Hand-over note: folding camera quadcopter

I visited a consumer drone brand that wants a camera quadcopter made under contract, 300,000 a year. Its customers are travellers and hobby film-makers who carry it in a small bag and fly it outdoors in dry weather.

What they need:

- Ready to fly it weighs 720 g. It hovers for 0.76 h (about 46 minutes) on one pack, drawing 82 W.
- Each rotor can give 6.5 N of thrust.
- Folded, and not counting the propellers, it fits into 230 x 115 x 105 mm. Packing it needs no tools, and nothing is taken off.
- It carries two camera modules that the brand has already chosen, a wide and a tele. Each is 17 x 14.6 mm and 19 mm long; they weigh 7 and 8 g. Both stay steady in flight. They must look straight down and 60 degrees up, hold the horizon through 45 degrees of roll either way, and smooth out 20 degrees of turn either way.
- It senses obstacles ahead, behind and below, and can land at dusk.
- The pack is changed by hand. It charges in the brand's own hub, which is built for 14.76 V.
- A USB-C socket, for data only, and a microSD slot sit behind a cover that can't be lost.
- Owners replace propellers by hand and must not be able to fit a wrong one. The blade ends should be easy to see and gentler on fingers.
- It may stand on the ground with its electronics running, at up to 40 °C, while footage is copied.

We are a contract maker of moulded and die-cast consumer electronics. Our moulding shop won't fill a wall thinner than 0.8 mm.

The designer's answer:

I start with the hover, because it sets the propellers, and they set the rest. At 720 g each rotor carries 0.720 x 9.81 / 4 = 1.77 N. Full thrust is 6.5 N, so there is 3.7 times the hover thrust in hand.

A propeller 221 mm across sweeps 0.0384 m². The least power for 1.77 N is then 1.77^1.5 / √(2 x 1.2 x 0.0384) = 7.8 W a rotor. If the blades are 65% efficient, the shaft needs 12 W. Four shafts take 48 W of the 82 W, and the rest covers motor losses and electronics. Power rises as the diameter falls, so I use all the room there is: front and rear tips pass about 3.7 mm apart in plan, and about 14 mm apart in height.

**Two long arms on each short flank**

Such propellers put the motors 118 to 127 mm from their hinges, so all four arms must fold. If front and rear arms folded in one plane, they would overlap along the hull. Laid side by side, each flank would need another 23 mm motor pod, and about 100 mm of width would become 146 mm, against 115 allowed. So they lie one above the other. The front arms swing back 110° about nearly upright pins. The rear arms turn 175° about nearly level pins and pass underneath.

A one-piece propeller would stick out 110 mm past its motor even when laid lengthwise. Each blade therefore hinges on its own pin, 100° each way, and spin throws it out.

No catch has to be pressed to fold an arm. Each hinge is a steel cartridge in which a 50 N spring pushes a cam with 50° flanks over lobes on the pin. I estimate a breakaway torque of 0.3 N m. A locking button would hold harder, but it needs a second hand and more pieces.

The front rotors' thrust is parallel to their pins, so only the motor's reaction, about 0.09 N m, tries to fold the arm. At the rear, thrust acts 107 mm from the fold axis and gives 0.70 N m, more than the cam holds. It pushes the arm up, though, against its open stop. The stop's tooth works at a radius of 4.25 mm, so it takes 165 N on about 1.1 mm², or 150 MPa. That suits 420 stainless steel hardened to 50 HRC. Pins, cams and sleeves are metal injection moulded, since their lobes and teeth would be slow to cut at 600,000 of each shape a year.

A front arm also bends its pin with 6.5 N x 127 mm = 0.83 N m. From the flange to the tip is about 22 mm, so the tip pushes inward with 38 N. A stamped steel strut, 6 x 1 mm, joins the two tips and lets the sides push against each other.

**A frame that carries and skins that cover**

Two structural half-shells would save a piece, but hinge loads would cross their seam. I put all four hinges, the battery bay and the gimbal's hangers in one middle frame of PA6-GF30, moulded with five slides. The holes that lean with the hinges are drilled afterwards in a jig. The upper shell, nose, chin and belly are PC-ABS skins that screw on. Arms are PA6-GF30 with welded covers, so wires can be laid in. Legs and feet are plain PA6, which lets the rear feet have snap clips.

Our shop won't fill less than 0.8 mm, and that sets two shapes on the rear arms. Their lower edges are bevelled by only 0.6 mm: a bevel of 1.5 mm would leave a lip of about 0.1 mm beside the cover, and this one leaves over 0.9 mm. Outside the clip slots the round pod alone would be 0.5 mm thick, so a pad on each side makes it 0.9 mm.

The pack slides in from the tail. Its four cells weigh 232 g, a third of the aircraft, and their middle lies 10 mm ahead of the midpoint between the rotor pairs. Four cells of 3.69 V give 14.76 V. With 4.24 Ah they hold 62.6 Wh, and 62.6 / 82 = 0.76 h. Two sprung latches are pinched to release the pack.

**Rotors**

The motors drive directly. At full thrust the least power is 55 W, and at 65% efficiency the shaft needs 84 W. At 9,000 rpm that is 0.089 N m against a peak of 0.10. In hover it is 0.024 N m against 0.045 rated. The peak margin is thin. Each shaft runs in two 3 x 8 x 4 mm ball bearings. These are pressed so that no press force crosses the balls, and the bell is pressed on last.

A propeller is pushed down 0.7 mm and twisted 32°, and a spring lifts its three lugs into pockets. Its legs are longer on one side, so they enter only a bell of their own hand. The blades are PA6-GF30 with orange TPU ends moulded on. They keep 1 mm of thickness until the last millimetre of chord, then taper to 0.5 mm. That edge is easier to fill than a long thin one, but costs some power.

**Two cameras on one head**

Side by side, the modules would make the head and its tilt housings about 69 mm wide, as wide as the nose. One above the other, they need about 50 mm. Three direct motors turn pan, roll and tilt; gears would add play that shows in the picture. I estimate that a sideways pull of 1 g on 40 g, 25 mm ahead of the pan axis, asks for 0.010 N m. The motor is rated at 0.012.

The base, the links and the head are die-cast AZ91D magnesium, reamed for bearings and shafts. In aluminium they and the vision brackets would weigh about 50 g, and magnesium takes a third off, or 17 g. The motors' castings and the heat sink stay A380: hot magnesium slackens round a press fit, and it carries heat less well. Leads cross each joint through a hollow shaft, so they only twist. The gimbal hangs on four silicone dampers, and two posts with washers catch it if a damper tears.

**Seeing, cooling and wiring**

Four fisheye cameras look out from the upper corners. Each pair is bonded to a cast bracket, so a cover that warms can't turn one against the other. Two cameras, a range sensor and a lamp face down from pockets in the heat sink. The processor gives off 5 W. Its thermal pad costs about 2 K, and the rotors can't cool it on the ground, so a 25 mm blower drives air along the fins to six side vents and two tail openings.

The USB-C socket sits under the main board's rear edge and the microSD slot on top of it, both behind the tail flap. Side by side they would take 23 mm, and the flap is 21 mm wide.

Arm wires loop round the hinges. Folding a rear arm frees about 18 mm of wire, which bows into a pocket beside the battery.

**Assembly and service**

Motors, arms, hinges, gimbal and pack are built separately. The rear hinges go on the frame first and their arms slide over them. Front arms enter their slots and their cartridges come up from below. Nose, gimbal, deck and upper boards follow, then the upper shell. The hull is turned over for the main board, heat sink and covers. To change a front arm, the upper shell, the belly and chin covers and the heat sink come off, its wires are unsoldered and its antenna unplugged, and its cartridge is unscrewed and drawn out downward.

**Against the hand-over note**

The model that follows doesn't yet have the lighter skins and frame, the blades with thinner edges, or the thicker ribs under the front arms, that this list calls for. All three alter tools, so all three hold up its release.

- Mass 720 g: missed. I estimate 745 g, with the gimbal already in magnesium. The skins weigh about 45 g with walls of mostly 1.2 mm, so even at 0.8 mm they would give back only 15 g. The rest must come out of the middle frame, and which of its walls can spare it has to be worked out.
- 82 W and 0.76 h: missed. The extra 25 g adds 5% to the rotors' power, or about 4 W, and the full blade edges perhaps 2 W. That makes 88 W and 62.6 / 88 = 0.71 h, or 43 minutes. Besides losing mass, it needs blades from a propeller moulder who can fill thinner edges, probably at a higher price, and the hover has to be measured with them.
- 6.5 N a rotor: to be tested, as are the stators' temperatures. I expect about 1.6 mm of lift at a rear motor from the frame's give.
- Folded size: met, at about 208 x 100 x 94 mm without propellers. They stay on, and their blades are laid along the arms by hand.
- Camera movement: met. The stops allow 135° down, 70° up, 50° of roll and 27° of pan each way. Without power the head droops, as there are no brakes. How steady the picture is remains to be tested.
- Both camera modules: met. The head takes two bodies of 17 x 14.6 mm with 2 mm between them, and their 19 mm length ends 0.5 mm behind the cover glass.
- Obstacle sensing and dusk landing: to be tested.
- Pack changed by hand, 14.76 V: met. Each latch moves 1.5 mm under about 8 N, and 4 x 3.69 V is the nominal voltage. Charging in the brand's hub: not shown. A full pack reaches about 17 V, so I have to ask the brand for the hub's end voltage, contacts and data line, and match the pack's socket and board to them.
- USB-C and microSD behind a cover that can't be lost: met. The flap is tethered, and the largest USB-C plug, 12.35 x 6.5 mm, passes its 21 x 15 mm opening with about 1 mm to spare above. A released card stops a millimetre or two inside the skin, so the room for fingers is to be tested.
- Wrong propeller refused: met. Its longer legs overrun the ends of the bell's slots by at least 9°. Gentler, visible ends: to be tested.
- Running on the ground at 40 °C: to be tested.
- 0.8 mm walls: missed at the blades' edges, which taper below it. Our shop refuses such walls, so the blades need the propeller moulder for this too, and their filling is to be tested. The lips round the rear arms' covers and the rear pods' walls keep to it. The ribs under the front arms' roots miss it, with 0.77 mm at their tips, so the 1.8 mm pockets between them must narrow to 1.7 mm.

design.py (build123d, millimetres) builds the pieces and their assembly, and ends with product, the parts list, where each made piece names the folder of its shop programs. Its other words: bodies: what moves as one, the first standing still; joins: how the copies of a body hold; joints: a tree, each at 0 in the pose drawn; stops: copies that meet at the end of a range; followers: pushed along until they touch; springs: their two ends; cables: drawn only; order: each copy with the way it comes from, and how far; show: about six seconds of the product at work; limbs: a latch, tab or flap that bends as part of its piece; yearly: how many are made in a year; spec: the ratings, loads, sizes and flows of such a product; drives: what moves each axis; tools: tool points with their payload; balances: it walks, flies, swims or balances. Part 1 of 4:

FILE: design.py
"""Folding camera quadcopter: hull, four folding arms, four rotors, three-axis gimbal and battery."""
import functools
import math

from build123d import *


# Hull coordinates: x to the aircraft's left, y toward the tail, z up with the rotors level.
WALL, DRAFT, GAP = 1.2, 1, 0.1
SCREW_D, PILOT_D, CLEAR_D, HEAD_ROOM, BOSS_D = 1.7, 1.35, 2, 3.7, 4  # thread-forming screws

# Upper skin: y, half width at the seam, top of the side (x, z), crest (x, z), valley (x, z), crown z.
CANOPY = [(-85.5, 19, 18, 86, 15, 87, 10, 87, 87.5), (-84.3, 23, 21.5, 92.5, 17.5, 96, 12, 95.5, 96), (-81.5, 28.3, 26.6, 95.5, 21.5, 101, 16, 99.5, 100),
          (-76, 33.6, 31.6, 98, 26, 104, 19, 102, 102.8), (-64, 35.3, 34.3, 99.5, 29, 106.3, 19, 104.2, 105.1), (-45, 36.8, 35.8, 100.5, 30, 107.5, 20, 105.2, 106.1),
          (-22, 37.3, 36.3, 100, 30, 106.5, 21, 104.2, 105), (-4, 36.5, 35.8, 95, 28, 101.5, 21, 103, 103.8), (15, 34.8, 34.3, 92, 27, 97.5, 20.5, 101.4, 102.5),
          (41, 32.1, 31.7, 91, 25.5, 95.5, 18.5, 99.5, 100.5), (52, 31.8, 31.3, 93.5, 26.5, 99, 18, 98, 99.4), (65, 34, 33.3, 94.5, 27, 100.5, 17.5, 96, 97.5),
          (75, 34.6, 33.8, 94, 27, 101, 17.5, 93.7, 95), (81, 28.5, 27.8, 92, 23.5, 97, 17, 91.5, 92.8), (87, 22, 21.3, 88.5, 19.3, 90.2, 15.5, 89.4, 90.2)]
# Lower skin: y, half width at the seam, knee (x, z), half width at the belly seam, bilge (x, z), belly (x, z).
TUB = [(-85.3, 19.5, 14, 88.5, 12, 11, 43, 7, 40), (-82, 27.6, 20, 88, 18, 17, 43, 11, 40), (-76, 33.4, 23, 87, 22, 21, 43, 14, 40), (-64, 35.3, 25.6, 85, 24.8, 24, 43, 16, 40),
       (-45, 36.8, 26.6, 77, 25.6, 25, 44, 17, 40.5), (-22, 37.3, 28, 75.5, 27.3, 26.5, 41, 17, 32), (-4, 36.5, 28.5, 76, 27.8, 27, 41, 17.5, 30.5), (15, 34.8, 28.5, 77, 27.7, 26.8, 41, 17.5, 30.5),
       (41, 32.1, 28.3, 78, 27.4, 26.4, 40, 18, 30.5), (52, 31.8, 28.3, 78, 27.2, 26.2, 39, 20, 30.5), (65, 34, 28.3, 78, 27, 26, 38, 20.5, 30.5), (76, 34.4, 28, 79, 26.6, 25.4, 37, 20.5, 30.5),
       (82, 29, 26.6, 80, 26, 24, 40, 19, 34), (89.5, 26.4, 25.4, 80, 24.9, 21, 47, 15, 45.5)]
SEAM_Z, SEAM_KINK_Y, SEAM_RISE = 87.3, -56, 8  # the seam climbs toward the nose
BELLY_SEAM_Z, BELLY_Z, FLOOR_LO, FLOOR_HI, COVER_POST_Z, SHELL_SEAT, CHEEK_SEAT, FLOOR_WAY = 49, 30.5, 47, 48.2, 39.5, 1.3, 1.5, (23, 8)
PANEL, PANEL_T = (16, 2.5, 7), 1.1  # half width, front edge, corner radius
NOSE_SEAM = [(17, -78), (40, -59.5)]
SCALLOP = [(-21.5, 34.5, 104.5, 0.8), (-16, 35, 103.5, 5), (-9, 35.5, 101.5, 8.6), (-2, 35.5, 100.5, 9.6), (5, 35, 101.5, 8), (12, 34, 104, 4.5)]  # y, axis (x, z), radius
WAIST = [(28, 58.5, 147.7, 60), (37, 57.7, 145.8, 60), (44, 57.4, 145.1, 60), (48, 57.6, 145.5, 60), (51, 58.8, 147.7, 60), (53.5, 60.8, 151.4, 60)]
FRONT_EYE, REAR_EYE = ((29, -77.5, 97), -50, 17), ((29.3, 78.4, 90.5), 45, 20)  # place, bearing from +x, elevation
EYE_D, EYE_BARREL_D, EYE_SEAT, EAR_D, EAR_DEPTH = 11.4, 8, 1.6, 14, 4.4
EYE_DEPTH, EYE_KEY, BRACKET_Z, BRACKET_W = 6.4, (1.2, 0.8), (-0.6, 2.8), 2.8  # a fisheye's back and its key; the bracket's height about that back's middle
SHELL_SCREWS, NOSE_SCREW, SIDE_SCREW = [(29.5, -59), (31.5, 18)], (9.5, -79.8), (31, 66, 84.5)
BAY = [(-41.5, 20), (-42, 44), (-46, 75), (-52, 80.5), (-64, 84), (-78, 86.5), (-90, 88.5)]  # side outline of the gimbal bay
CHIN_EDGE, CHIN_SCREW = [(0, -19.5), (17, -18.5), (24, -12), (27, 0), (32, 3)], (17.5, -28.5)
BELLY_SCREWS, DOWN_EYES_Y, LAMP_Y, RANGE_Y = [(22, 29.5), (22, 68.5)], (-2.5, 58.5), 17.5, 37.5
RANGE_W, RANGE_L, LAMP_D = 18.5, 11, 11.5
PAD, PAD_T = (15, 53, 74.5, 5), 1.5  # x, from y, to y, width
VENTS_Y, VENT_Z, VENT_L, VENT_H = (38.5, 47, 55.5), 43.8, 5, 4.6
FLAP, TAIL_FACE = (21, 15), (85.5, 38.8, 54)  # the flap's size; y, z and slope of the face it lies in

# Arms. Both lie in planes that lean outward with the rotors.
CANT, ARM_WALL = 8, 1.3
FRONT_HINGE, FRONT_SWEEP, FRONT_FOLD = (31.5, -31.5, 72), -21, 110
REAR_HINGE, REAR_AXIS, REAR_SWEEP, REAR_FOLD, REAR_KNEE = (31.5, 70, 53.5), -24.5, 42, 175, 6.5
FRONT_MOTOR, REAR_MOTOR = (127.3, -2.5, 0.5), (118, -2.8, 5)  # seats, from the hinge along the arm
# Beams: x, front edge, rear edge, underside, top.
FRONT_BEAM = [(0, -7, 6.8, -6.6, 6.6), (6, -8.4, 5.4, -6.8, 6.8), (12, -9.6, 2.6, -6.9, 6.9), (20, -10.3, 1.3, -7, 7), (35, -10.3, 1.1, -7, 6.8), (65, -10.2, 1, -7, 4.8),
              (100, -10, 0.9, -7.2, 2.6), (110, -10.3, 1.7, -7.3, 2), (116, -11.2, 3.8, -7.4, 1.1), (123, -12.2, 6.6, -7.4, 0.3)]
REAR_BEAM = [(-1.5, -2.5, 4, -4, 4.5), (2, -5, 6, -5.6, 6), (7, -5.7, 7, -6, 6.3), (13, -5.8, 5.8, -6.1, 6.3), (45, -5.7, 5.6, -6.6, 5.3), (92, -5.5, 5.2, -7.3, 3.5), (101, -6.6, 5.4, -7.4, 3.4), (107, -9, 6, -7.5, 3.8), (114, -12.4, 6.8, -7.5, 4.3)]
FRONT_PARTING, FRONT_COVER, REAR_COVER, TAB_FROM = -3.2, (11, 104, -1.8), (6.2, 101), 100.5  # covers: from x, to x, seam
BARREL_D, BARREL_H, POD_D, POD_BORE, POD_LOW, POD_FLOOR = 16, 14, 23, 20.2, -6.3, 1.6
GROOVE_R, GROOVE_Z = 6.2, (-2.3, 3.3)  # for the wires round a front barrel
LUG = (91, 7, 3.6)  # bumper on the front arm: place, length, height
LEG = [(0, 0, 0, 11.3, 11.3), (-4, -0.8, -0.6, 10.1, 10.1), (-9, -2.6, -2, 7.3, 7.5), (-16, -3.8, -3, 5.4, 5.9), (-30, -4.5, -3.6, 4.2, 4.7), (-45, -5.2, -4.1, 3.1, 3.6)]  # z, centre, half sizes
LEG_ROOM = [(0.5, 0, 0, 10.1, 10.1), (-3.6, -0.9, -0.7, 8.8, 8.8), (-8.6, -2.7, -2.1, 5.9, 6.1), (-16, -3.8, -3, 4.1, 4.6), (-30, -4.5, -3.6, 3, 3.5), (-43.8, -5.1, -4, 2, 2.4)]
FOOT = [(0, 0, 0, 11.3, 11.3), (-2.5, 0.4, 0.1, 10.5, 10.5), (-5.5, 2.4, 0.3, 8.1, 8.5), (-7.8, 5.2, 0.6, 5, 6.4), (-10.2, 6.6, 0.8, 3.3, 5)]
FOOT_ROOM = [(0.5, 0, 0, 10.1, 10.1), (-2, 0.4, 0.1, 9.3, 9.3), (-4.4, 2.5, 0.3, 6.8, 7.5), (-6.6, 5.3, 0.6, 3.6, 5.3), (-9, 6.5, 0.8, 2, 3.7)]
LENS_W, LENS_H, LENS_BACK, LENS_OUT, FRONT_LAMP, SOLE_D, SOLE_H = 5, 4.6, 8.4, 12.6, -32, 5, 1
LEG_SCREW, LEG_SIDE_SCREW, POD_SEAT = (-14, 0.7), (1.2, -3.7), 10.9  # from the motor's axis
HEEL, ROOT_RIBS_X, ROOT_RIB_H = (SOLE_D, 8.6), (13, 15.5, 18, 20.5, 23), 1.7
CLIP_W, CLIP_T, CLIP_R, CLIP_H, BARB = 3.6, 0.9, 9.95, 6, 0.5  # the rear foot's two clips

# Hinge cartridges, along the pin from the flange
PIN_D, PIN_TIP_D, PIN_FILLET, FLANGE_T, FLANGE_R, FLANGE_SCREW_R = 4, 3, 0.4, 1, 5.2, 8.3
HINGE_PLAY, SEAT_PLAY = 0.06, 0.04  # of a sleeve on its pin, which leaves room for the quench, and in its arm
BACK_SCREW_AT, BACK_TAP = -4.4, 3.25  # the rear flange's third screw, from inside the battery bay; its thread ends within the journal
FRONT_EARS, REAR_EARS = (30, 180, -30), (20, -20)
SLEEVE_D, SLEEVE_BORE, SLEEVE_FROM, SLEEVE_TO, SLEEVE_FLOOR = 9.6, 7.4, 1.3, 12.5, 1
KEY_W, KEY_R, KEY_Z, CROSS_SCREW_AT = 3.6, 6.3, (6.3, 11.3), 9
NOTCH_W, NOTCH_FROM, DOG_R = 3, 8, 3.95  # two dogs in a front barrel enter notches in the end of its sleeve
CRUSH_RIBS, CRUSH_R, CRUSH = 6, 0.6, 0.04  # they centre that sleeve in a clear bore, and yield to a thumb's push
HINGE_CLIP = (3.2, 7.3, 0.65)  # DIN 6799 size 3.2: groove, outside, width of the groove
CAM_D, CAM_FACE, CAM_T, LOBE_H, LOBE_TIP, FLANK, STOP_TOOTH = 7.3, 2.4, 2.2, 1, 0.4, 50, 40
HINGE_SPRING = dict(wire=1.1, outer=7, active_coils=2, free_length=8, fitted_length=6.6)  # 50 N: the arm breaks away at 0.3 N m
CHEEK_T, CHEEK_GAP, CHEEK_X, LID_T, REAR_FLANGE_AT = 3.5, 7.3, 30.2, 1.1, -3.3
TIE_W, TIE_T, TIE_HALF, TIE_SCREW_X = 6, 1, 35, 9  # the steel strut between the tips of the front pins
TAIL_BEAM = (57, 83, 45.9)  # the thick floor between the rear hinges: from y, to y, underside
BULKHEAD_T, BULKHEAD_TOP, HINGE_WALL_X = 1.7, 65.5, 24.6  # the cross wall between the lower cheeks; the inner face of the thick wall behind a rear hinge

# Motors and propellers, from the motor seat up
BELL_D, BELL_LOW, BELL_TOP, CAP_LOW, CAP_T = 22.6, 3.5, 15.5, 12.3, 1.5
BASE_H, TUBE_D, TUBE_TOP, MOTOR_PCD, SHAFT_D, SHAFT_LOW, SHAFT_TOP = 3, 10, 10.6, 13, 3, -1.6, 25
STATOR_D, STATOR_Z, SLOTS, POLES, RING_BORE, MAGNET_T = 18.6, (4.4, 10), 12, 14, 21.2, 1.05
BEARING_PRESS, SHAFT_PRESS, BOND = 0.01, 0.03, 0.02
MOTOR_BEARING, GIMBAL_BEARING, CLIP_GROOVE = (3, 8, 4), (4, 7, 2.5), (2.3, 0.7)  # 693ZZ, MF74ZZ or MR74ZZ, and DIN 6799 size 2.3
LEG_R, LUG_R, LUG_T, LUG_ARC, TWIST, POCKET, PUSH = (4.7, 6.7), 8.4, 1, 20, 32, 0.5, 0.7  # bayonet
HEEL_ARC, SPRING_SEAT, SPIGOT_LOW = 12, 15.5, 11  # a hub's legs are longer on one side, so that they enter only the slots of their own hand
HUB_Z, HUB_T, HUB_GAP, HUB_W, HUB_R, BOSS_TOP, SPRING_TOP = 17.6, 1.8, 3, 8, 12.4, 16, 21.4
ROOT_T, ROOT_R, ROOT_TO, BLADE_PIN_R, BLADE_PIN_D, BLADE_FOLD = 2.9, 3.6, 14.2, 8.7, 2.4, 100
PROP_R, TIP_FROM, TIP_STEP, RIVET_HEAD = 110.5, 103.5, 3.2, (3.2, 0.4)
TIP_KEY_AT, TIP_KEY_D, TIP_NECK = (104.7, -2.2), 1.8, 1.1  # the keyhole that holds the soft tip goes right through
NOSE_T, EDGE_T = 0.2, 0.5  # the parting's land on the round nose; the trailing edge
TAIL_T, TAIL_L = 1, 1  # the section keeps a wall that fills up to the last millimetre of its chord, and tapers from there
# Blade: radius, leading edge, trailing edge, pitch angle, thickness.
BLADE = [(13.6, 3.4, -3.4, 0, 2.6), (17, 5.5, -6.2, 14, 2.4), (21.5, 8.3, -11.2, 25, 2.2), (27, 9.7, -13.6, 27, 2.1), (40, 9.3, -13.7, 23.5, 1.9),
         (60, 7.8, -12.4, 17.5, 1.6), (80, 5.8, -9.9, 13.5, 1.35), (95, 4.2, -7.1, 11.5, 1.2), (104, 3.2, -4.8, 10.5, 1.1), (110.5, 2.4, -3.3, 10, 1)]
FRONT_PROP, REAR_PROP = 59.5, -29
STOWED_HUB, STOWED_BLADE = (30, 150), (95, -90)
PROP_SPRING = dict(wire=0.5, outer=4.6, active_coils=4, free_length=9, fitted_length=SPRING_TOP - SPRING_SEAT)

# Gimbal
TILT_Y, GIMBAL_Z, PAN_Y, ROLL_FACE_Y, PAN_FACE_Z, HEAD_HALF = -85, 51.5, -60, -50, 78, 15.8
CUP_D, CUP_FROM, CUP_FLOOR, CUP_TO, CUP_TUBE_D, CUP_TUBE_TO, PAN_D = 20.2, 0.6, 1.8, 7.9, 9.4, 5.3, 22
TILT_MOTOR, LINK_MOTOR = (17.7, 14.4, 3.2), (19.7, 16.4, 3.7)  # the housing's bore, the stator's diameter and its stack; pan and roll take the larger
AXLE_D, LAND_H, GIMBAL_SHAFT, SHAFT_BORE, SHAFT_HEAD, RACE_R, ROTOR_AT, LEAD_IN = 4, 0.3, (-4, 7), 3.2, 0.4, 2.6, 6.2, 0.2
FORK_HALF, FORK_WALL, FORK_COVER_T, ROLL_CAP_H = 5.6, 1.25, 1, 4
GIMBAL_SPACER, MOTOR_SPACER = (AXLE_D + 0.05, 5.8, ROTOR_AT - 2 * GIMBAL_BEARING[2]), (SHAFT_D + 0.05, 6.6, TUBE_TOP - 2 * MOTOR_BEARING[2])  # between the inner rings
GIMBAL_RANGE = {"pan": (-27, 27), "roll": (-50, 50), "tilt": (-135, 70)}
STOP_PIN, STOP_R, STOP_FROM, STOP_BEARING = (1.5, 6), 6.2, -4.3, {"pan": 0, "roll": 0, "tilt": 90}  # ISO 2338 dowels
HOOD_Y, HEAD_Y, HEAD_BACK_Y, LENSES_Z = -16, (-8, 3.5), 21.3, (7.3, -9.3)
DAMPERS, BASE_Z, HANGER_Z, HANGER_X, HANGER_Y = [(17.5, -77), (17.5, -46)], (84.4, 85.9), (93.5, 94.7), 24.3, -81.3  # on either side of the gimbal's centre of mass
CATCH, CATCH_POST_D, SWAY, CATCH_WASHER = (17.5, -55), 3.4, 1, (2.2, 7, 0.5)  # two posts with washers catch the gimbal if a damper tears

# Battery, deck and boards
PACK_HALF, PACK_Z, PACK_Y, PACK_WALL, PACK_TAIL, PACK_DRAFT = 22.8, (48.5, 81.2), (-24, 72), 1, 92, 0.52
CELL = (41, 91, 6.6)  # the stack has room to swell by 9% at the case's closed end
LATCH_Y, LATCH_Z, LATCH_X, LATCH_TRAVEL, CATCH_Y = (72.2, 83), (66, 76.5), (18.5, 28.4), 1.5, 68
LATCH_SPRING = dict(wire=0.45, outer=4, active_coils=11, free_length=27, fitted_length=20)
LATCH_ROD, FOAM, FOAM_Y, SENSOR_AT = (2, 36), (30, 20, 2), 36, (-1.9, 61)
PACK_BOARD, PACK_SCREW, BUTTON, CHARGE_LAMPS_X = (17.5, 52.5, 78, 85), (13.5, 58), (8, 70, 9, 4.5), (-14, -9.5, -5, -0.5)
SWITCH_H, SWITCH_TRAVEL, BUTTON_STEM, LIGHT_PIPE_Y = 1.6, 0.7, 2.3, (87.8, 89)
PLUG_W, BLADES_X, BLADE_Z = 18, (-7.5, -5, -2.5, 0, 2.5, 5, 7.5), (82.1, 84)
DECK_Z, DECK_Y, DECK_SCREWS = (81.5, 82.7), (-34.5, 63), [(25.1, -9), (25.1, 46)]
BOARD_T, LEAD_HOLE_D = 1, 4
DRIVER_BOARD, DRIVER_SCREWS = (22, 12, 70, 85.6), [(4.5, 15.5), (14, 60.5)]  # half width, from y, to y, underside
MAIN_BOARD, MAIN_SCREWS = (19, -19, 83.5, 42.5), [(15.5, -14), (15.5, 47), (15.5, 78)]
SATELLITE_BOARD, SATELLITE_SCREWS = (19, -29, 10, 91.5), [(16, -25.5), (16, 6.5)]
GIMBAL_BOARD, GIMBAL_SCREWS = (13, -73, -42, 89.5), [(10, -69.8), (10, -46)]
SINK_Z, SINK_Y, FINS_X, FIN_LOW = (38.6, 40.1), (-17.5, 66), (9.9, 13.1, 16.3), 33.3
SENSORS_Z, DOWN_EYE_W, RANGE_SENSOR, SINK_WINDOWS = 39.1, 10, (15, 8), [(-11.8, 9, 5.4), (28, 14.6, 7.6), (47.5, 9, 8)]  # windows: y, width, length
LINER_Y, BLOWER, BLOWER_Z, BLOWER_SCREW = -34.5, (25, 6.5), 62, (14.6, 72)
LINER_HOOK_X, LINER_HOOK_W, LEAD_WAY_Y = 13, 5, -27.1  # the gimbal's leads go down between the blower and the bulkhead
CHIP_Y, CHIP, GAP_PAD_T, PATCH_Y, INERTIAL_Y = 10, (14, 1.2), 0.5, -10, -10
DATA_SOCKET, CARD_SLOT, CARD_BACK = (8.94, 7.3, 3.2), (14, 15.2, 1.9), 1.3  # under and on the main board's rear edge; the slot stands back, so that a card clears the plug

PACK_VOLTS, PLUG_PINS_Y, LAMP_BOARD_T, LAMP_LANDS = 14.8, 66.5, 0.8, (1.1, 1)
# Sockets: x, y, the bearing toward which the lead leaves, and 1 on top of the board or -1 underneath.
# Those of the main board all face the open belly, and those of the gimbal board the open top.
MAIN_SOCKETS = {"wide": (-8, -15.8, -90, -1), "tele": (0, -15.8, -90, -1), "gimbal": (8, -16.6, -90, -1), "blower": (-9.3, -8.5, -90, -1), "driver": (14.6, 8, 0, -1), "satellite": (-15.5, 5, 180, -1),
                "left nose eye": (15.5, -1.5, 0, -1), "right nose eye": (-15.5, -1.5, 180, -1), "left eye": (15.5, 17.5, 0, -1), "right eye": (-15.5, 17.5, 180, -1),
                "front camera": (0, -11.6, 90, -1), "lamp": (-3.5, 28, -90, -1), "range": (3.5, 28, 90, -1), "rear camera": (0, 47.5, 90, -1)}
GIMBAL_SOCKETS = {"main": (3.9, -44.6, 90, 1), "pan": (-3.9, -44.6, 90, 1), "roll": (-10, -60, 0, 1), "tilt": (10, -60, 180, 1), "inertial": (-3.5, -53, -90, 1)}
SATELLITE_SOCKETS = {"main": (-14, -2, 180, -1), "inertial": (0, 6, -90, -1)}
DRIVER_SOCKET, ANTENNA_SOCKET = (12.6, 16, -90, 1), (15.5, -7.8)
PHASE_LANDS = [[(side * 20, y + 5 * k) for k in range(3)] for y in (23, 43) for side in (1, -1)]
LAMP_LEAD_LANDS = [(side * 19.6, y) for y in (18, 38) for side in (1, -1)]
PACK_LANDS = {"cell plus": (-0.6, 55), "cell minus": (-8.8, 55), "plus": (6, 75.3), "minus": (-6, 75.3), "data": (0, 75.3), "balance": (15.4, 64.5), "sensor": (SENSOR_AT[0], 72.6)}


def sin(degrees):
    return math.sin(math.radians(degrees))


def cos(degrees):
    return math.cos(math.radians(degrees))


def tan(degrees):
    return math.tan(math.radians(degrees))


def polar(r, degrees):
    return r * cos(degrees), r * sin(degrees)


def box(x0, x1, y0, y1, z0, z1):
    return Solid.make_box(x1 - x0, y1 - y0, z1 - z0, Plane((x0, y0, z0)))


def layer(z0, z1, reach=300):
    return box(-reach, reach, -reach, reach, z0, z1)


def peg(x, y, z0, z1, d, taper=0):
    """A round pin, d across at z0, that narrows toward z1."""
    on, h = Plane((x, y, z0), x_dir=(1, 0, 0), z_dir=(0, 0, z1 - z0)), abs(z1 - z0)
    return Solid.make_cone(d / 2, d / 2 - h * tan(taper), h, on) if taper else Solid.make_cylinder(d / 2, h, on)


def pilot(x, y, mouth, floor):
    """The cored hole for a thread-forming screw."""
    return peg(x, y, mouth + math.copysign(1, mouth - floor), floor, PILOT_D + 0.06, 0.6)


def turned(profile, start=0, arc=360):
    """The profile (radius, z, corner radius) revolved about z."""
    return Solid.revolve(Face(outline(profile)).rotate(Axis.X, 90), arc, Axis.Z).rotate(Axis.Z, start)


def ring(r0, r1, z0, z1, start=0, arc=360):
    return turned([(r0, z0), (r1, z0), (r1, z1), (r0, z1)], start, arc)


def mitres(points, closed=True):
    """For each corner of a polygon, the step that moves both its sides inward by 1."""
    turn = math.copysign(1, sum(a.X * b.Y - b.X * a.Y for a, b in zip(points, points[1:] + points[:1])))
    inward = [Vector(a.Y - b.Y, b.X - a.X).normalized() * turn for a, b in zip(points, points[1:] + points[:1])]
    pairs = list(zip(inward[-1:] + inward, inward))
    if not closed:
        pairs[0], pairs[-1] = (inward[0],) * 2, (inward[-2],) * 2
    return [(a + b) / (1 + a.dot(b)) for a, b in pairs]


def outline(corners, z=0, inset=0):
    """A closed wire through corners (x, y, radius), moved inward by inset."""
    points = [Vector(c[0], c[1], z) for c in corners]
    points = [p + step * inset for p, step in zip(points, mitres(points))]
    ends = []
    for c, before, p, after in zip(corners, points[-1:] + points, points, points[1:] + points[:1]):
        u, v = (before - p).normalized(), (after - p).normalized()
        half, middle = u.get_angle(v) / 2, (u + v).normalized()
        r = max(c[2] - inset * math.copysign(1, middle.dot(mitres(points)[len(ends)])), 0.3) if len(c) > 2 and c[2] else 0
        r = min(r, 0.49 * tan(half) * min((before - p).length, (after - p).length))
        ends.append((p + u * r / tan(half), p + middle * (r / sin(half) - r), p + v * r / tan(half), r))
    edges = []
    for (a, m, b, r), following in zip(ends, ends[1:] + ends[:1]):
        edges += ([Edge.make_three_point_arc(a, m, b)] if r else []) + [Edge.make_line(b, following[0])]
    return Wire(edges)


def prism(corners, z0, z1, taper=0, inset=0):
    """The outline at z0 drawn to z1, narrowing by the draft angle taper."""
    if not taper:
        return Solid.extrude(Face(outline(corners, z0, inset)), (0, 0, z1 - z0))
    return Solid.make_loft([outline(corners, z0, inset), outline(corners, z1, inset + abs(z1 - z0) * tan(taper))], ruled=True)


def parted(corners, z0, parting, z1, taper=DRAFT):
    """A prism that is widest at the mould's parting."""
    return Solid.make_loft([outline(corners, z, abs(z - parting) * tan(taper)) for z in (z0, parting, z1)], ruled=True)


def oblong(x0, x1, y0, y1, r=0):
    return [(x0, y0, r), (x1, y0, r), (x1, y1, r), (x0, y1, r)]


def centred(x, y, w, h, r=0):
    return oblong(x - w / 2, x + w / 2, y - h / 2, y + h / 2, r)


def whole(half):
    """The corners of one side, and those of the other in reverse."""
    return [*half, *[(-c[0], *c[1:]) for c in half[::-1] if c[0]]]


def pairs(places):
    return [(side * x, y) for x, y in places for side in (1, -1)]


def both(*shapes):
    return [copy for shape in shapes for copy in (shape, shape.mirror(Plane.YZ))]


def around(shape, count, start=0):
    return [shape.rotate(Axis.Z, start + 360 * k / count) for k in range(count)]


def even(rows, count):
    """Rows at even steps, on curves that pass through the given ones without overshooting."""
    steps = [math.hypot(b[0] - a[0], max(abs(v - u) for u, v in zip(a[1:], b[1:]))) for a, b in zip(rows, rows[1:])]
    rates = [[(v - u) / h for u, v in zip(a, b)] for a, b, h in zip(rows, rows[1:], steps)]
    slopes = [rates[0], *([2 * p * q / (p + q) if p * q > 0 else 0 for p, q in zip(a, b)] for a, b in zip(rates, rates[1:])), rates[-1]]
    out = []
    for i in range(count):
        s, k = i * sum(steps) / (count - 1), 0
        while k < len(steps) - 1 and s > steps[k]:
            s, k = s - steps[k], k + 1
        t, h = s / steps[k], steps[k]
        out.append([(1 + 2 * t) * (1 - t) ** 2 * a + t * (1 - t) ** 2 * h * p + t * t * (3 - 2 * t) * b + t * t * (t - 1) * h * q for a, b, p, q in zip(rows[k], rows[k + 1], slopes[k], slopes[k + 1])])
    return out


def flowing(points, blends):
    """One smooth curve inside a polygon from its first corner to its last; a corner is blended over so many mm, or fully if None."""
    poles = [points[0]]
    for before, p, after, blend in zip(points, points[1:], points[2:], blends[1:]):
        near = [p + (q - p) * min(2 * blend / (q - p).length, 0.46) for q in (before, after)] if blend else []
        poles += near[:1] + [p] + near[1:]
    poles.append(points[-1])
    return Edge.make_bspline(poles, [0, 0, *range(len(poles) - 1), len(poles) - 2, len(poles) - 2], 2)


def skin(rows, section, axes, count, wall=0.0, ends=(1, 1), halves=False):
    """A smooth solid through rows. section(row) gives corners (u, v, blend); axes names the row's axis, then u and v.
    wall moves the skin inward; an end marked -1 runs past the outer one. halves: the section is two curves that meet at a parting."""
    rows = even(rows, count)
    corners = [section(*row) for row in rows]
    points = [[Vector(c[0], c[1]) for c in ring_] for ring_ in corners]
    wires = []
    for k, row in enumerate(rows):
        a, b = max(k - 1, 0), min(k + 1, count - 1)
        steps = mitres(points[k], halves)
        slopes = [-(q - p).dot(step.normalized()) / (rows[b][0] - rows[a][0]) for p, q, step in zip(points[a], points[b], steps)]
        mean = sum(slopes) / len(slopes)
        shift = wall * mean / math.hypot(1, mean)
        if k in (0, count - 1):
            shift = wall * math.copysign(1, rows[1][0] - rows[0][0]) * (ends[0] if k == 0 else -ends[1])
        moved = [p + step * (wall * math.hypot(1, m) - m * shift) for p, step, m in zip(points[k], steps, slopes)]
        moved = [Vector(*[(row[0] + shift, p.X, p.Y)[axes.index(name)] for name in "xyz"]) for p in moved]
        blends = [c[2] and max(c[2] - 0.3 * wall, 0.3) for c in corners[k]]
        half = len(moved) // 2
        wires.append(Wire([flowing(moved[:half + 1], blends), flowing(moved[half:] + moved[:1], blends[half:])] if halves else [flowing(moved, blends), Edge.make_line(moved[-1], moved[0])]))
    return Solid.make_loft(wires)


def other(place):
    """The place on the right side for a piece that is symmetric about its own XZ plane, or mirrored about it."""
    plane = Plane(place)
    flip = lambda v: Vector(-v.X, v.Y, v.Z)
    return Location(Plane(flip(plane.origin), x_dir=flip(plane.x_dir), z_dir=flip(plane.z_dir)))


def facing(at, bearing, elevation):
    return Pos(*at) * Rot(0, 0, bearing) * Rot(0, 90 - elevation, 0)


# Frames. ALONG_X draws on (y, z), ALONG_Y on (x, z) with its own z toward the nose.
ALONG_X, ALONG_Y = Location(Plane.YZ), Location(Plane.XZ)
CHEEK = Pos(*FRONT_HINGE) * Rot(0, CANT, 0)
FRONT_ARM = CHEEK * Rot(0, 0, FRONT_SWEEP)
REAR_LEVEL = Pos(*REAR_HINGE) * Rot(0, CANT, 0) * Rot(0, 0, REAR_AXIS)
REAR_ARM = REAR_LEVEL * Pos(REAR_KNEE, 0, 0) * Rot(0, 0, REAR_SWEEP - REAR_AXIS)
REAR_FACE = REAR_LEVEL * ALONG_X
FRONT_PIN = CHEEK * Pos(0, 0, -CHEEK_GAP - CHEEK_T) * Rot(0, 0, 90)
REAR_PIN = REAR_FACE * Pos(0, 0, REAR_FLANGE_AT)
FRONT_SLEEVE, REAR_SLEEVE = FRONT_PIN * Rot(0, 0, -FRONT_FOLD / 2), REAR_PIN * Rot(0, 0, REAR_FOLD / 2)
FRONT_SEAT, REAR_SEAT = FRONT_ARM * Pos(*FRONT_MOTOR), REAR_ARM * Pos(*REAR_MOTOR)
CEILING = CHEEK * Pos(0, 0, CHEEK_GAP + 0.15) * Rot(-0.6, 0, 0)
EYES, TAIL = (facing(*FRONT_EYE), facing(*REAR_EYE)), Pos(0, *TAIL_FACE[:2]) * Rot(TAIL_FACE[2], 0, 0)
HEAD = Pos(0, TILT_Y, GIMBAL_Z)
TILT = HEAD * Pos(HEAD_HALF, 0, 0) * Rot(0, 90, 0)
IDLER = other(TILT)
ROLL = Pos(0, ROLL_FACE_Y, GIMBAL_Z) * Rot(-90, 0, 0)
PAN = Pos(0, PAN_Y, PAN_FACE_Z)
FEET = [arm * Pos(motor[0] + rows[-1][1], motor[1] + rows[-1][2], POD_LOW + rows[-1][0]) for arm, motor, rows in ((FRONT_ARM, FRONT_MOTOR, LEG), (REAR_ARM, REAR_MOTOR, FOOT))]
# On the floor it rests on the rims of its four rubber feet, with the nose raised.
SOLES = [(foot * Pos(0, 0, -SOLE_H)).position - Vector(0, 0, SOLE_D / 2 * sin(CANT)) for foot in FEET]
NOSE_UP = math.degrees(math.atan2((SOLES[1] - SOLES[0]).Z, (SOLES[1] - SOLES[0]).Y))
STAND = Pos(0, 0, SOLES[0].Y * sin(NOSE_UP) - SOLES[0].Z * cos(NOSE_UP)) * Rot(-NOSE_UP, 0, 0)


# ---------------------------------------------------------------- hull
def seam_z(y):
    return SEAM_Z + max(SEAM_KINK_Y - y, 0) * tan(SEAM_RISE)


def above_seam(lift=0.0):
    return ALONG_X * prism([(-200, seam_z(-200) + lift), (SEAM_KINK_Y, SEAM_Z + lift), (200, SEAM_Z + lift), (200, 200), (-200, 200)], -200, 200)


@functools.cache
def canopy(wall=0.0):
    def section(y, w, x1, z1, xc, zc, xv, zv, crown):
        return whole([(w + 0.6, 78, None), (x1, z1, 2), (xc, zc, 2), (xv, zv, 0.8), (xv / 2, crown, None)])
    return skin(CANOPY, section, "yxz", 30, wall)


@functools.cache
def tub(wall=0.0):
    def section(y, w, xk, zk, xs, xl, zl, xb, zb):
        return whole([(w + 0.8, seam_z(y) + 8, None), (w - 0.2, seam_z(y) - 1.5, 0.6), (xk, zk, 3), (xs, BELLY_SEAM_Z + 3, None), (xl, zl, 2), (xb, zb, 2)])
    return skin(TUB, section, "yxz", 24, wall)


def ear(eye):
    """The raised rim round a fisheye; its skirt runs down to the seam."""
    r, flare = EAR_D / 2, 1
    skirt = Solid.make_loft([outline([(0.2, -w), (12, -w - 0.3), (12, w + 0.3), (0.2, w)], z) for w, z in ((r + flare - 0.15, -EAR_DEPTH + 0.1), (r - 0.25, -0.15))], ruled=True)
    return eye * turned([(0, -EAR_DEPTH), (r + flare, -EAR_DEPTH), (r, 0, 0.4), (0, 0)]), eye * skirt


def eye_pad(eye):
    """The wall that carries a fisheye's seat."""
    return eye * box(-14, 14, -EAR_D / 2, EAR_D / 2, -EYE_SEAT - 0.3, 9)


def eye_hole():
    """The conical seat of a fisheye module with the view in front of it, and the room behind."""
    r, barrel = EYE_D / 2 + 0.3, EYE_BARREL_D / 2 + GAP
    seat = turned([(0, -EYE_SEAT - 0.5), (barrel, -EYE_SEAT - 0.5), (barrel, -EYE_SEAT), (r, -0.05), (r + 5, 2), (r + 5, 9), (0, 9)])
    return [seat, prism([(-barrel - 0.3, -barrel - 0.2, barrel), (14, -barrel - 0.8), (14, barrel + 0.8), (-barrel - 0.3, barrel + 0.2, barrel)], -EYE_SEAT - 0.1, -8)]


def nose_side(inset=0.0, taper=0):
    return prism(whole([(*NOSE_SEAM[0], 8), NOSE_SEAM[1], (NOSE_SEAM[1][0], -100)]), 84, 120, taper, inset)


def panel_plan(inset=0.0, z0=70):
    return prism(whole([(PANEL[0], PANEL[1], PANEL[2]), (PANEL[0], 120)]), z0, 120, inset=inset)


@functools.cache
def hollows(grow=0.0):
    """On each shoulder: the scallop in which the folded propeller's trailing edge lies, and the dished waist that ends in a crease."""
    return [Solid.make_loft([Wire.make_circle(r + grow, Plane((x, y, z), x_dir=(1, 0, 1), z_dir=(0, 1, 0))) for y, x, z, r in rows]) for rows in (SCALLOP, WAIST)]


SIDE_SEAT = Pos(*SIDE_SCREW) * ALONG_X


def side_tab(grow=0.0):
    """The upper shell's tab that a side screw goes into."""
    return prism(centred(SIDE_SCREW[0] - 3.3, SIDE_SCREW[1], 3.4, 4.2, 0.8), SIDE_SCREW[2] - 2.1 - grow, 110, -0.6, -grow)


def shell_bosses():
    ribs = [prism(oblong(x - 1.8, 40, y - 1.8, y + 1.8, 1.75), SEAM_Z - 0.5, 112, -0.6) for x, y in SHELL_SCREWS]
    return both(*ribs, side_tab(), prism(oblong(SIDE_SCREW[0] - 3, 40, SIDE_SCREW[1] - 0.6, SIDE_SCREW[1] + 0.6), SEAM_Z - 0.5, 112, -0.6))


def make_upper_shell():
    with BuildPart() as shell:
        add(canopy())
        add(above_seam(), mode=Mode.INTERSECT)
        add(both(*hollows()), mode=Mode.SUBTRACT)
        rim, skirt = ear(EYES[1])
        add(both(rim.fuse(skirt & above_seam(0.1))))
        ledge = (panel_plan(-1.5) & box(-30, 30, -10, 84, 0, 120)) - canopy(PANEL_T + WALL)
        add(canopy(WALL).cut(ledge).cut(*both(*hollows(WALL))).cut(*shell_bosses(), *both(eye_pad(EYES[1]))), mode=Mode.SUBTRACT)
        add(both(side_tab() & layer(0, SEAM_Z + 1)))
        add(nose_side(), mode=Mode.SUBTRACT)
        add((panel_plan() - canopy(PANEL_T)), mode=Mode.SUBTRACT)
        add([prism(centred(0, 38, 2 * PANEL[0] - 6, 65, 5), 70, 120), box(-PANEL[0], PANEL[0], 84, 100, 70, 120)], mode=Mode.SUBTRACT)
        add(both(*[EYES[1] * cut for cut in eye_hole()], SIDE_SEAT * peg(0, 0, 0, -6, PILOT_D)), mode=Mode.SUBTRACT)
        add([pilot(x, y, SEAM_Z, SEAM_Z + 5.2) for x, y in pairs(SHELL_SCREWS)], mode=Mode.SUBTRACT)
    return shell.part


def make_top_panel():
    with BuildPart() as panel:
        add(canopy() & panel_plan(0.25, SEAM_Z))
        add(canopy(PANEL_T), mode=Mode.SUBTRACT)
    return panel.part


def make_nose_cap():
    with BuildPart() as cap:
        add(canopy() & nose_side(GAP, 0.7))
        rim, skirt = ear(EYES[0])
        add(both(rim, skirt & prism(oblong(0, 34.9, -100, 0), 84, 120, DRAFT)))
        add(above_seam(), mode=Mode.INTERSECT)
        x, y = NOSE_SCREW
        add(canopy(WALL).cut(*both(prism(oblong(x - 1.8, x + 1.8, y - 9, y + 1.5, 1.6), SEAM_Z, 110, -DRAFT), eye_pad(EYES[0]))), mode=Mode.SUBTRACT)
        add(both(*[EYES[0] * cut for cut in eye_hole()], pilot(x, y, seam_z(y), seam_z(y) + 5.2)), mode=Mode.SUBTRACT)
    return cap.part


def vision_bracket(eye, bearing):
    """Holds a stereo pair to each other, whatever the cover does: a pad on the back of each module, with a slot for its key."""
    back = (eye * Pos(0, 0, -EYE_DEPTH)).position
    pad, (low, high) = Pos(back.X, back.Y) * Rot(0, 0, bearing), (back.Z + z for z in BRACKET_Z)
    x, y, _ = (pad * Pos(-2.4, 0, 0)).position
    with BuildPart() as bracket:
        add([prism(oblong(-x, x, y - BRACKET_W / 2, y + BRACKET_W / 2), low, high, 2), *both(pad * prism(oblong(-3.6, 2, -3.2, 3.2, 0.8), low, high, 2))])
        add(both(eye * box(-6, 6, -6, 6, -EYE_DEPTH - BOND, 0), eye * prism(centred(0, 0, 12, EYE_KEY[0] + 2 * GAP), -EYE_DEPTH - EYE_KEY[1] - GAP, 0)), mode=Mode.SUBTRACT)
    return bracket.part


def make_front_vision_bracket():
    return vision_bracket(EYES[0], FRONT_EYE[1])


def make_rear_vision_bracket():
    return vision_bracket(EYES[1], REAR_EYE[1])


def bay(shift=0.0):
    return ALONG_X * prism([*[(y + shift, z, 4 * (0 < k < len(BAY) - 1)) for k, (y, z) in enumerate(BAY)], (-120, BAY[-1][1]), (-120, BAY[0][1])], -60, 60)

def arm_slot():
    """The opening between the cheeks of a front hinge; on the inside it runs out upward."""
    front, rear = FRONT_HINGE[1] - 9.3, FRONT_HINGE[1] + 16.5
    slot = ALONG_X * prism([(front, 55), (rear - 9, 55), (rear, 72, 3), (rear + 0.3, 90), (front - 0.6, 90)], 20, CHEEK_X) & CHEEK * layer(-CHEEK_GAP, 40)
    return [slot, CEILING * layer(-5, 0) & box(CHEEK_X - 0.01, 50, front - 8, rear, 0, 120)]


LOWER_CHEEK = [(-7.6, -10.6), (1.2, -10.4, 4), (6.7, -2, 6), (6.9, 8.6, 2), (2, 10.9), (-7.6, 10.9)]
CHIN_CHEEK = [(-12, -13), (2.8, -12.4, 5), (8.3, -2, 8), (8.6, 9.6, 4), (-1, 18.5, 5), (-12, 28)]
UPPER_CHEEK = [(-8.5, -13), (3, -12.4, 4), (8.8, -7.5, 4), (8.8, 5, 6), (-1, 19), (-8.5, 19.3)]


def cartridge_way():
    """The hole through which a front cartridge goes up into its arm."""
    return Pos((FRONT_PIN * Pos(0, 0, CHEEK_T / 2)).position) * peg(0, 0, 3, -3, SLEEVE_D + 0.6, -0.5)


def flange_outline(ears):
    """A hinge flange: a disc with an ear for each screw."""
    back = [(-FLANGE_R, FLANGE_R, FLANGE_R), (-FLANGE_R, -FLANGE_R, FLANGE_R)] if 180 not in ears else [(-2, FLANGE_R + 0.4, 6), (-FLANGE_SCREW_R - 1.7, 1.9, 1.9), (-FLANGE_SCREW_R - 1.7, -1.9, 1.9), (-2, -FLANGE_R - 0.4, 6)]
    x, y = polar(FLANGE_SCREW_R, ears[0])
    return [(x + 1.7, -y - 1.8, 1.7), (x + 1.7, y + 1.8, 1.7), *back]


def frame_holes():
    """The holes that lean with the hinges, as (place of the mouth, diameter, depth); drilled after moulding."""
    return [(CHEEK * Pos(0, 0, CHEEK_GAP + 2.4) * Rot(180, 0, 0), PIN_TIP_D + GAP, 4), *[(FRONT_PIN * Pos(*polar(FLANGE_SCREW_R, a)), PILOT_D, CHEEK_T + 1) for a in FRONT_EARS],
            *[(REAR_PIN * Pos(*polar(FLANGE_SCREW_R, a), -FLANGE_T) * Rot(180, 0, 0), PILOT_D, 7) for a in REAR_EARS]]


def tail_openings():
    """The battery's mouth, and the notches for its latches."""
    return [prism(oblong(-23.7, 23.7, 80, 110), FLOOR_HI, 100, -0.6), ALONG_X * prism([(CATCH_Y + 2.2, 64.5, 2), (110, 62.5), (110, 100), (CATCH_Y + 1.8, 100)], -60, 60)]


def floor_opening():
    return prism(whole([(13.6, -26.2), (13.6, LINER_Y), (21.2, LINER_Y), (21.2, -20.5), (32, -20.5), (32, -50)]), 58, 40, -0.7)


def cheek_pocket():
    return prism(oblong(26, 35.6, -40, -24, 3), 92, 78, DRAFT) & CEILING * layer(2.2, 40)


def side_seat():
    return [SIDE_SEAT * peg(0, 0, -1.8, 1, CLEAR_D), SIDE_SEAT * peg(0, 0, 0, 6, HEAD_ROOM - 0.2, -DRAFT)]


def under_cheek():
    return prism(oblong(21.4, 40, -45, -20.7), 70, 50.5, -0.7) & CHEEK * layer(-25, -CHEEK_GAP - CHEEK_T)


def rear_wire_way():
    return ALONG_X * prism(centred(*REAR_WIRE_WAY, 3.2, 8.4, 1), 23.5, 30, -DRAFT)


def under_hangers():
    """The room below each hanger, which the mould's lower half forms."""
    x, y = DAMPERS[0]
    front = prism(oblong(x - 4.4, x + 4.4, HANGER_Y, y + 6), HANGER_Z[0], 80, -0.6)
    return [front, prism(oblong(8, HANGER_X, CATCH[1] - 3.9, DAMPERS[1][1] + 3.9), HANGER_Z[0], 57, -0.6)]


REAR_WIRE_WAY, NOSE_SHELF_Y, PACK_GUIDE_Y = (64.6, 55.6), -77, DECK_SCREWS[0][1]
BACK_SCREW, SUNK_D = REAR_PIN * Pos(0, 0, BACK_SCREW_AT), 4.5  # ISO 10642 M2


def middle_frame(drilled=True):
    with BuildPart() as frame:
        add(tub() & layer(BELLY_SEAM_Z, 120))
        add(tub(1.6) & layer(FLOOR_LO, BELLY_SEAM_Z + 0.5).fuse(prism(oblong(-40, 40, *TAIL_BEAM[:2]), FLOOR_LO + 0.1, TAIL_BEAM[2], 30)))
        cheek = Solid.make_loft([outline(UPPER_CHEEK, z, inset) for z, inset in ((0, 0), (1, 0.05), (10.5, 5.6))], ruled=True)
        add(both(CEILING * cheek & box(CHEEK_X - 1, 50, -60, 0, 0, 120)))
        add(above_seam(), mode=Mode.SUBTRACT)
        # What stands inside: the thick walls behind the rear hinges, deck columns, latch catches, the backs of the rear hinge pockets, the battery's side guides, screw pads, the nose's shelf.
        inside = both(prism(oblong(HINGE_WALL_X, 34, DECK_SCREWS[1][1], CATCH_Y - 4), DECK_Z[0] - 0.5, 40, -0.5), prism(oblong(HINGE_WALL_X - 0.25, 34, CATCH_Y - 5, 83), LATCH_Z[0] - 1.8, 40, -0.5),
                      *[prism(oblong(x - 1.7, 34, y - 1.7, y + 1.7, 1.65), DECK_Z[0], 40, -0.7) for x, y in DECK_SCREWS],
                      prism(oblong(25.7, 32, CATCH_Y, CATCH_Y + 4), LATCH_Z[1], 40, -0.5), prism([(23.7, 66.8, 0.5), (32, 66.8), (32, 75.8), (25.5, 75.8), (23.6, 71.5)], 61, 40, -0.5),
                      prism([(22.45, PACK_GUIDE_Y - 1), (24, PACK_GUIDE_Y - 1), (24, PACK_GUIDE_Y + 1.7), (22.45, PACK_GUIDE_Y)], 76, 40, -0.5),
                      prism(centred(SIDE_SCREW[0] + 2, SIDE_SCREW[1], 9, 5.6), SEAM_Z + 1, 70, -0.5),
                      *[prism(oblong(x - 2.85, 40, y - 2.85, y + 2.85, 2.8), seam_z(y) + 1, 70, -DRAFT) for x, y in SHELL_SCREWS])
        add((tub(WALL) & prism(oblong(-50, 50, NOSE_SHELF_Y + 0.6, 100), BELLY_SEAM_Z + WALL, 120, -DRAFT)).cut(*inside), mode=Mode.SUBTRACT)
        add((tub(1.6 + WALL) & layer(FLOOR_HI, BELLY_SEAM_Z + 2)).cut(*inside), mode=Mode.SUBTRACT)
        add([bay(), floor_opening()], mode=Mode.SUBTRACT)
        add([*tail_openings(), box(-40, 40, 87.5, 100, 40, 100)], mode=Mode.SUBTRACT)
        # Front hinges: two cheeks with the arm's slot between them.
        lid = CHEEK * prism(CHIN_CHEEK, -CHEEK_GAP, -CHEEK_GAP - LID_T) & box(26.9, 50, -43.6, -4, 40, 70)
        add(both(CEILING * box(-3, 4, -12, 14, 0, 2.2) & box(CHEEK_X - 1, 50, -60, 0, 0, 120) & tub(WALL / 2), CHEEK * prism(LOWER_CHEEK, -CHEEK_GAP, -CHEEK_GAP - CHEEK_T), lid))
        add(both(cheek_pocket(), *arm_slot(), under_cheek(), cartridge_way()), mode=Mode.SUBTRACT)
        # Rear hinges: two screw bosses and a pocket for each flange.
        for a in REAR_EARS:
            x, y, z = (REAR_PIN * Pos(*polar(FLANGE_SCREW_R, a), -FLANGE_T)).position
            boss = ALONG_X * prism(oblong(y - 6, y + 3.6, z - 1.7, z + 2.1, 1.8), 33, 24, -DRAFT) & REAR_FACE * prism(SHOULDER, REAR_FLANGE_AT - FLANGE_T, -20, -9, 0.7)
            add(both(boss - tub(WALL / 2)))
        add(both(REAR_PIN * prism(flange_outline(REAR_EARS), -FLANGE_T, 8, -CANT - DRAFT, -GAP), rear_wire_way()), mode=Mode.SUBTRACT)
        # The hangers of the gimbal's dampers.
        (x, y), span = DAMPERS[0], (CATCH[1] - 3.4, DAMPERS[1][1] + 3.4)
        leg = prism(oblong(HANGER_X - 0.5, HANGER_X + 1.3, *span, 0.4), HANGER_Z[1], 58, -0.6) - bay()
        add(both(leg & tub(WALL / 2).fuse(layer(SEAM_Z, 120)), prism(oblong(x - 3.6, HANGER_X, *span), *HANGER_Z)))
        add(both(prism(oblong(x - 3.4, x + 3.2, HANGER_Y - 1.3, HANGER_Y + 0.5, 0.4), HANGER_Z[1], 89, -0.6), prism(oblong(x - 3.3, x + 3.1, HANGER_Y, y + 3.2), *HANGER_Z)))
        add(both(*under_hangers(), *[peg(x, y, 90, 100, 3) for x, y in DAMPERS]), mode=Mode.SUBTRACT)
        add(both(peg(*CATCH, BASE_Z[0] - SWAY, HANGER_Z[0] + 0.2, CATCH_POST_D, -0.6)))
        add(both(pilot(*CATCH, BASE_Z[0] - SWAY, BASE_Z[0] - SWAY + 9)), mode=Mode.SUBTRACT)
        # Floor: the bulkhead, which stops the battery and ties the lower cheeks together, the battery's rails, and posts for main board, belly and chin.
        stop = oblong(-23, 23, PACK_Y[0] - GAP - BULKHEAD_T, PACK_Y[0] - GAP)
        add(prism(stop, FLOOR_HI - 0.2, BULKHEAD_TOP, 0.6).cut(*both(under_cheek()), floor_opening()))
        add(both(ALONG_X * prism([(-20, FLOOR_HI - 0.3), (70, FLOOR_HI - 0.3), (70, PACK_Z[0] - 0.15), (-20, PACK_Z[0] + 0.65)], 12, 13.2)))
        posts = [(x, y, MAIN_BOARD[3] + BOARD_T) for x, y in pairs(MAIN_SCREWS)] + [(x, y, COVER_POST_Z) for x, y in pairs([*BELLY_SCREWS, CHIN_SCREW])]
        add([peg(x, y, z, FLOOR_LO + 0.2, BOSS_D - 0.4, -DRAFT) for x, y, z in posts])
        add([pilot(x, y, z, z + 5.2) for x, y, z in posts] + [pilot(x, y, DECK_Z[0], DECK_Z[0] - 5) for x, y in pairs(DECK_SCREWS)], mode=Mode.SUBTRACT)
        add([prism(centred(x, y, 2.8, 22, 1), 44, 56) for x, y in pairs([FLOOR_WAY])], mode=Mode.SUBTRACT)
        # Screw seats for the shells.
        for x, y in pairs([*SHELL_SCREWS, NOSE_SCREW]):
            add([peg(x, y, seam_z(y) - SHELL_SEAT, 76, HEAD_ROOM, -0.5), peg(x, y, 80, 95, CLEAR_D)], mode=Mode.SUBTRACT)
        add(both(side_tab(GAP), *side_seat()), mode=Mode.SUBTRACT)
        if drilled:
            add(both(*[place * peg(0, 0, -0.5, depth, d) for place, d, depth in frame_holes()]), mode=Mode.SUBTRACT)
            add(both(BACK_SCREW * turned([(0, -3), (SUNK_D / 2 + 3, -3), (1.1, SUNK_D / 2 - 1.1), (1.1, 4), (0, 4)])), mode=Mode.SUBTRACT)
    return frame.part


def make_middle_frame():
    return middle_frame()


def chin_side(inset=0.0):
    return prism(whole([(x, y, 6 * (0 < x < 30)) for x, y in CHIN_EDGE[1:]] + [(50, 3), (50, -100)]), 10, 80, inset=inset)


def screw_well(x, y, top, low=20):
    """A sunk screw seat in a cover: the boss, and what is cut from it."""
    return peg(x, y, top, low, HEAD_ROOM + 1.9, -DRAFT), peg(x, y, top - WALL, low, HEAD_ROOM, -DRAFT).fuse(peg(x, y, top + 1, top - 2, CLEAR_D))


def chin_cheek(wall=0.0):
    top, low = -CHEEK_GAP - LID_T + 2 * bool(wall), -CHEEK_GAP - CHEEK_T - 4 + wall
    return CHEEK * Solid.make_loft([outline(CHIN_CHEEK, z, wall + inset) for z, inset in ((top, 0), (low + 1.8, 0.4), (low, 1.5))], ruled=True)


def chin_outline():
    """The chin cover seen from the side."""
    return ALONG_X * prism([(-100, 0), (16, 0), (2, 48), (-11, 62.5, 3), (-100, 66)], -70, 70)


def chin_top():
    return CHEEK * layer(-CHEEK_GAP - LID_T - 0.05, 9, 40) & box(20, 60, -60, 9, 50, 80)


def make_chin_cover():
    with BuildPart() as chin:
        add(tub(-WALL) & chin_outline())
        add(chin_side(), mode=Mode.INTERSECT)
        add(both(chin_cheek() & prism(oblong(25.8, 50, -43.7, -8), 70, 40, DRAFT)))
        wells = [screw_well(x, y, COVER_POST_Z) for x, y in pairs([CHIN_SCREW])]
        add(tub(-GAP / 2).cut(*[boss for boss, _ in wells]), mode=Mode.SUBTRACT)
        add(both(chin_cheek(1.1) & prism(oblong(20, 50, -42.6, -15.8), 70, 40, DRAFT), chin_top()), mode=Mode.SUBTRACT)
        add(bay(0.2), mode=Mode.SUBTRACT)
        seat = FRONT_PIN * Pos(*polar(FLANGE_SCREW_R, FRONT_EARS[2]), -FLANGE_T)
        add(both(seat * peg(0, 0, 0, -2.4, HEAD_ROOM + 1.3, -CANT - DRAFT) & chin_cheek(0.3)))
        add([hole for _, hole in wells] + both(seat * peg(0, 0, -CHEEK_SEAT, -7, HEAD_ROOM - 0.3, -CANT - DRAFT), seat * peg(0, 0, 0.2, -2, CLEAR_D, -CANT - DRAFT)), mode=Mode.SUBTRACT)
    return chin.part


def vents():
    slot = lambda y: [(y - VENT_L / 2 - 1, VENT_Z + VENT_H / 2, 0.9), (y + VENT_L / 2 - 1, VENT_Z + VENT_H / 2, 0.9), (y + VENT_L / 2 + 1, VENT_Z - VENT_H / 2, 0.9), (y - VENT_L / 2 + 1, VENT_Z - VENT_H / 2, 0.9)]
    return [ALONG_X * prism(slot(y), 24.9, 32, -DRAFT) for y in VENTS_Y]


def flap_plan(inset=0.0):
    return TAIL * prism(centred(0, 0, *FLAP, 2), -4, 4, inset=inset)


def outlets():
    return both(TAIL * prism(oblong(12.1, 18.4, -6.7, 2.7, 1), -3, 6))


# Flutes in the belly: x, from y, to y.
FLUTES = [(12, -8, 49), (8.2, 4.5, 11.5), (8.2, 23, 30.5), (8.2, 44.5, 52), (8.2, 65, 75), (4.1, 5.5, 10), (4.1, 25, 29.5), (4.1, 45.5, 50.5), (4.1, 66.5, 75), (0, 25.8, 29.5), (0, 45.5, 49.5), (0, 67.5, 75)]
NOSE_FLUTES = [(8.2, -16, -8), (4.1, -16, -10.5), (0, -16, -11.4)]


def flutes():
    groove = lambda x, y0, y1: prism(oblong(x - 1.2, x + 1.2, y0, y1), -0.4, 0.5, 42)
    ramp = Pos(0, -4, BELLY_Z - 0.25) * Rot(-4, 0, 0) * Pos(0, 4, 0)  # the belly climbs toward the chin
    return [place * groove(side * x, y0, y1) for place, runs in ((Pos(0, 0, BELLY_Z), FLUTES), (ramp, NOSE_FLUTES)) for x, y0, y1 in runs for side in ((1, -1) if x else (1,))]


def pad_plan():
    return oblong(-PAD[3] / 2, PAD[3] / 2, (PAD[1] - PAD[2]) / 2 + 0.6, (PAD[2] - PAD[1]) / 2 - 0.6, 1)


PAD_AT = Pos(PAD[0], (PAD[1] + PAD[2]) / 2, BELLY_Z - 3)


def make_belly_cover():
    with BuildPart() as belly:
        add(tub() & layer(20, BELLY_SEAM_Z))
        add(prism(whole([(16.5, -20, 5), (21.5, -14.5, 2), (40, -14.5), (40, -100)]), 20, 60, -DRAFT), mode=Mode.SUBTRACT)  # under the chin cover
        # Flutes between the sensors, raised rims round them, and two skids.
        add(flutes(), mode=Mode.SUBTRACT)
        add([peg(0, y, BELLY_Z + 0.8, BELLY_Z - 1.4, d, 35) for y, d in [*[(y, 17) for y in DOWN_EYES_Y], (LAMP_Y, 16)]])
        add(prism(centred(0, RANGE_Y, RANGE_W + 4, RANGE_L + 4, RANGE_L / 2 + 2), BELLY_Z + 0.8, BELLY_Z - 0.8, 35))
        add(both(PAD_AT * prism(pad_plan(), -0.5, 3.8, -12, -0.9)))
        wells = [screw_well(x, y, COVER_POST_Z) for x, y in pairs(BELLY_SCREWS)]
        add(tub(1.4).cut(*[boss for boss, _ in wells]), mode=Mode.SUBTRACT)
        add(both(PAD_AT * prism(pad_plan(), WALL, 5, -10, 0.3), PAD_AT * prism(pad_plan(), 0, -2, inset=-GAP)), mode=Mode.SUBTRACT)
        add([hole for _, hole in wells] + both(*vents()), mode=Mode.SUBTRACT)
        add([peg(0, y, 34, 26, 10.4, -3) for y in DOWN_EYES_Y] + [peg(0, LAMP_Y, 35, 26, LAMP_D - 2), peg(0, LAMP_Y, BELLY_Z, 26, LAMP_D + 2 * GAP)], mode=Mode.SUBTRACT)
        window = centred(0, RANGE_Y, RANGE_W, RANGE_L, RANGE_L / 2)
        add([prism(window, 35, 26, inset=1), prism(window, BELLY_Z + 0.4, 26, inset=-GAP)], mode=Mode.SUBTRACT)
        add([flap_plan(), *outlets(), box(-23.7, 23.7, 84, 95, FLOOR_HI, 55)], mode=Mode.SUBTRACT)
    return belly.part


SHOULDER = [(-10.5, -5), (-4, -8.6, 4), (5.5, -8.6, 4), (11.6, -2.5, 5), (11.8, 8.4, 3), (-10.5, 8.4)]


def shoulder_trim():
    """Clear of the battery and the belly."""
    return [REAR_FACE.inverse() * side for side in (box(-10, 23.9, 0, 120, 0, 100), box(0, 27.1, 0, 120, 0, BELLY_SEAM_Z))]


def make_left_shoulder():
    """Drawn along the rear hinge's axis, from the face of the arm's barrel."""
    hull, level = REAR_FACE.inverse(), ALONG_X.inverse()
    with BuildPart() as shoulder:
        add(prism(SHOULDER, -0.3, -19, -9))
        add(prism(SHOULDER, -0.3 - WALL, -20, -9, 1), mode=Mode.SUBTRACT)
        # The hood over the arm's barrel runs out into the flank.
        eave, ridge = [(-15, 13.4), (-1.2, 11.4, 1), (4.6, 7, 3), (5.6, -3, 8), (6.4, -24), (-15, -24)], [(-15, 12.4), (-4, 10.5, 1), (0.6, 6, 3), (1.6, -3, 8), (4.5, -24), (-15, -24)]
        hood = level * Solid.make_loft([outline(eave, 7.9), outline(eave, 9.1, 0.1), outline(ridge, 10.4)], ruled=True)
        add(hood & prism(oblong(-30, 30, 8.05, 10.35), -15, 7, 0.6))
        add([hull * tub(-GAP / 2), *shoulder_trim()], mode=Mode.SUBTRACT)
        add([peg(0, 0, 2, -4, 2 * KEY_R + 0.8), prism(centred(-6.4, 1.3, 2.4, 8, 1), 2, -6), prism(centred(-0.4, 9, 4, 3, 0.5), 3.7, 9, -DRAFT)], mode=Mode.SUBTRACT)
    return shoulder.part


def make_right_shoulder():
    return mirror(make_left_shoulder(), Plane.XZ)


def make_belly_pad():
    with BuildPart() as pad:
        add(prism(pad_plan(), -PAD_T, 0))
    return pad.part


def make_port_flap():
    """A soft plug, 0.3 wider than the tail's opening; its strap is bonded inside the belly and is its hinge."""
    hull, edge = TAIL.inverse(), -FLAP[1] / 2
    with BuildPart() as flap:
        add(prism(centred(0, 0, FLAP[0] + 0.3, FLAP[1], 2), -4, 4) & hull * tub(-0.2))
        add(hull * tub(1.5), mode=Mode.SUBTRACT)
        add((box(-4, 4, edge - 3, edge + 1.5, -2, 8) & (hull * tub(1.4)).fuse(hull * (flap_plan(0.2) & tub(0.6)))) - hull * tub(2.4))
    return flap.part


def make_range_window():
    with BuildPart() as window:
        with BuildSketch():
            SlotOverall(RANGE_W, RANGE_L)
        extrude(amount=1.2)
        with BuildSketch():
            Rectangle(0.5, RANGE_L)
        extrude(amount=0.2, mode=Mode.SUBTRACT)
    return window.part


def make_landing_lens():
    with BuildPart() as lens:
        with BuildSketch(Plane.XZ):
            with BuildLine():
                Polyline((LAMP_D / 2, -1.2), (LAMP_D / 2, 0), (0, 0), (0, -2))
                RadiusArc((0, -2), (LAMP_D / 2, -1.2), -22)
            make_face()
        revolve(axis=Axis.Z)
    return lens.part
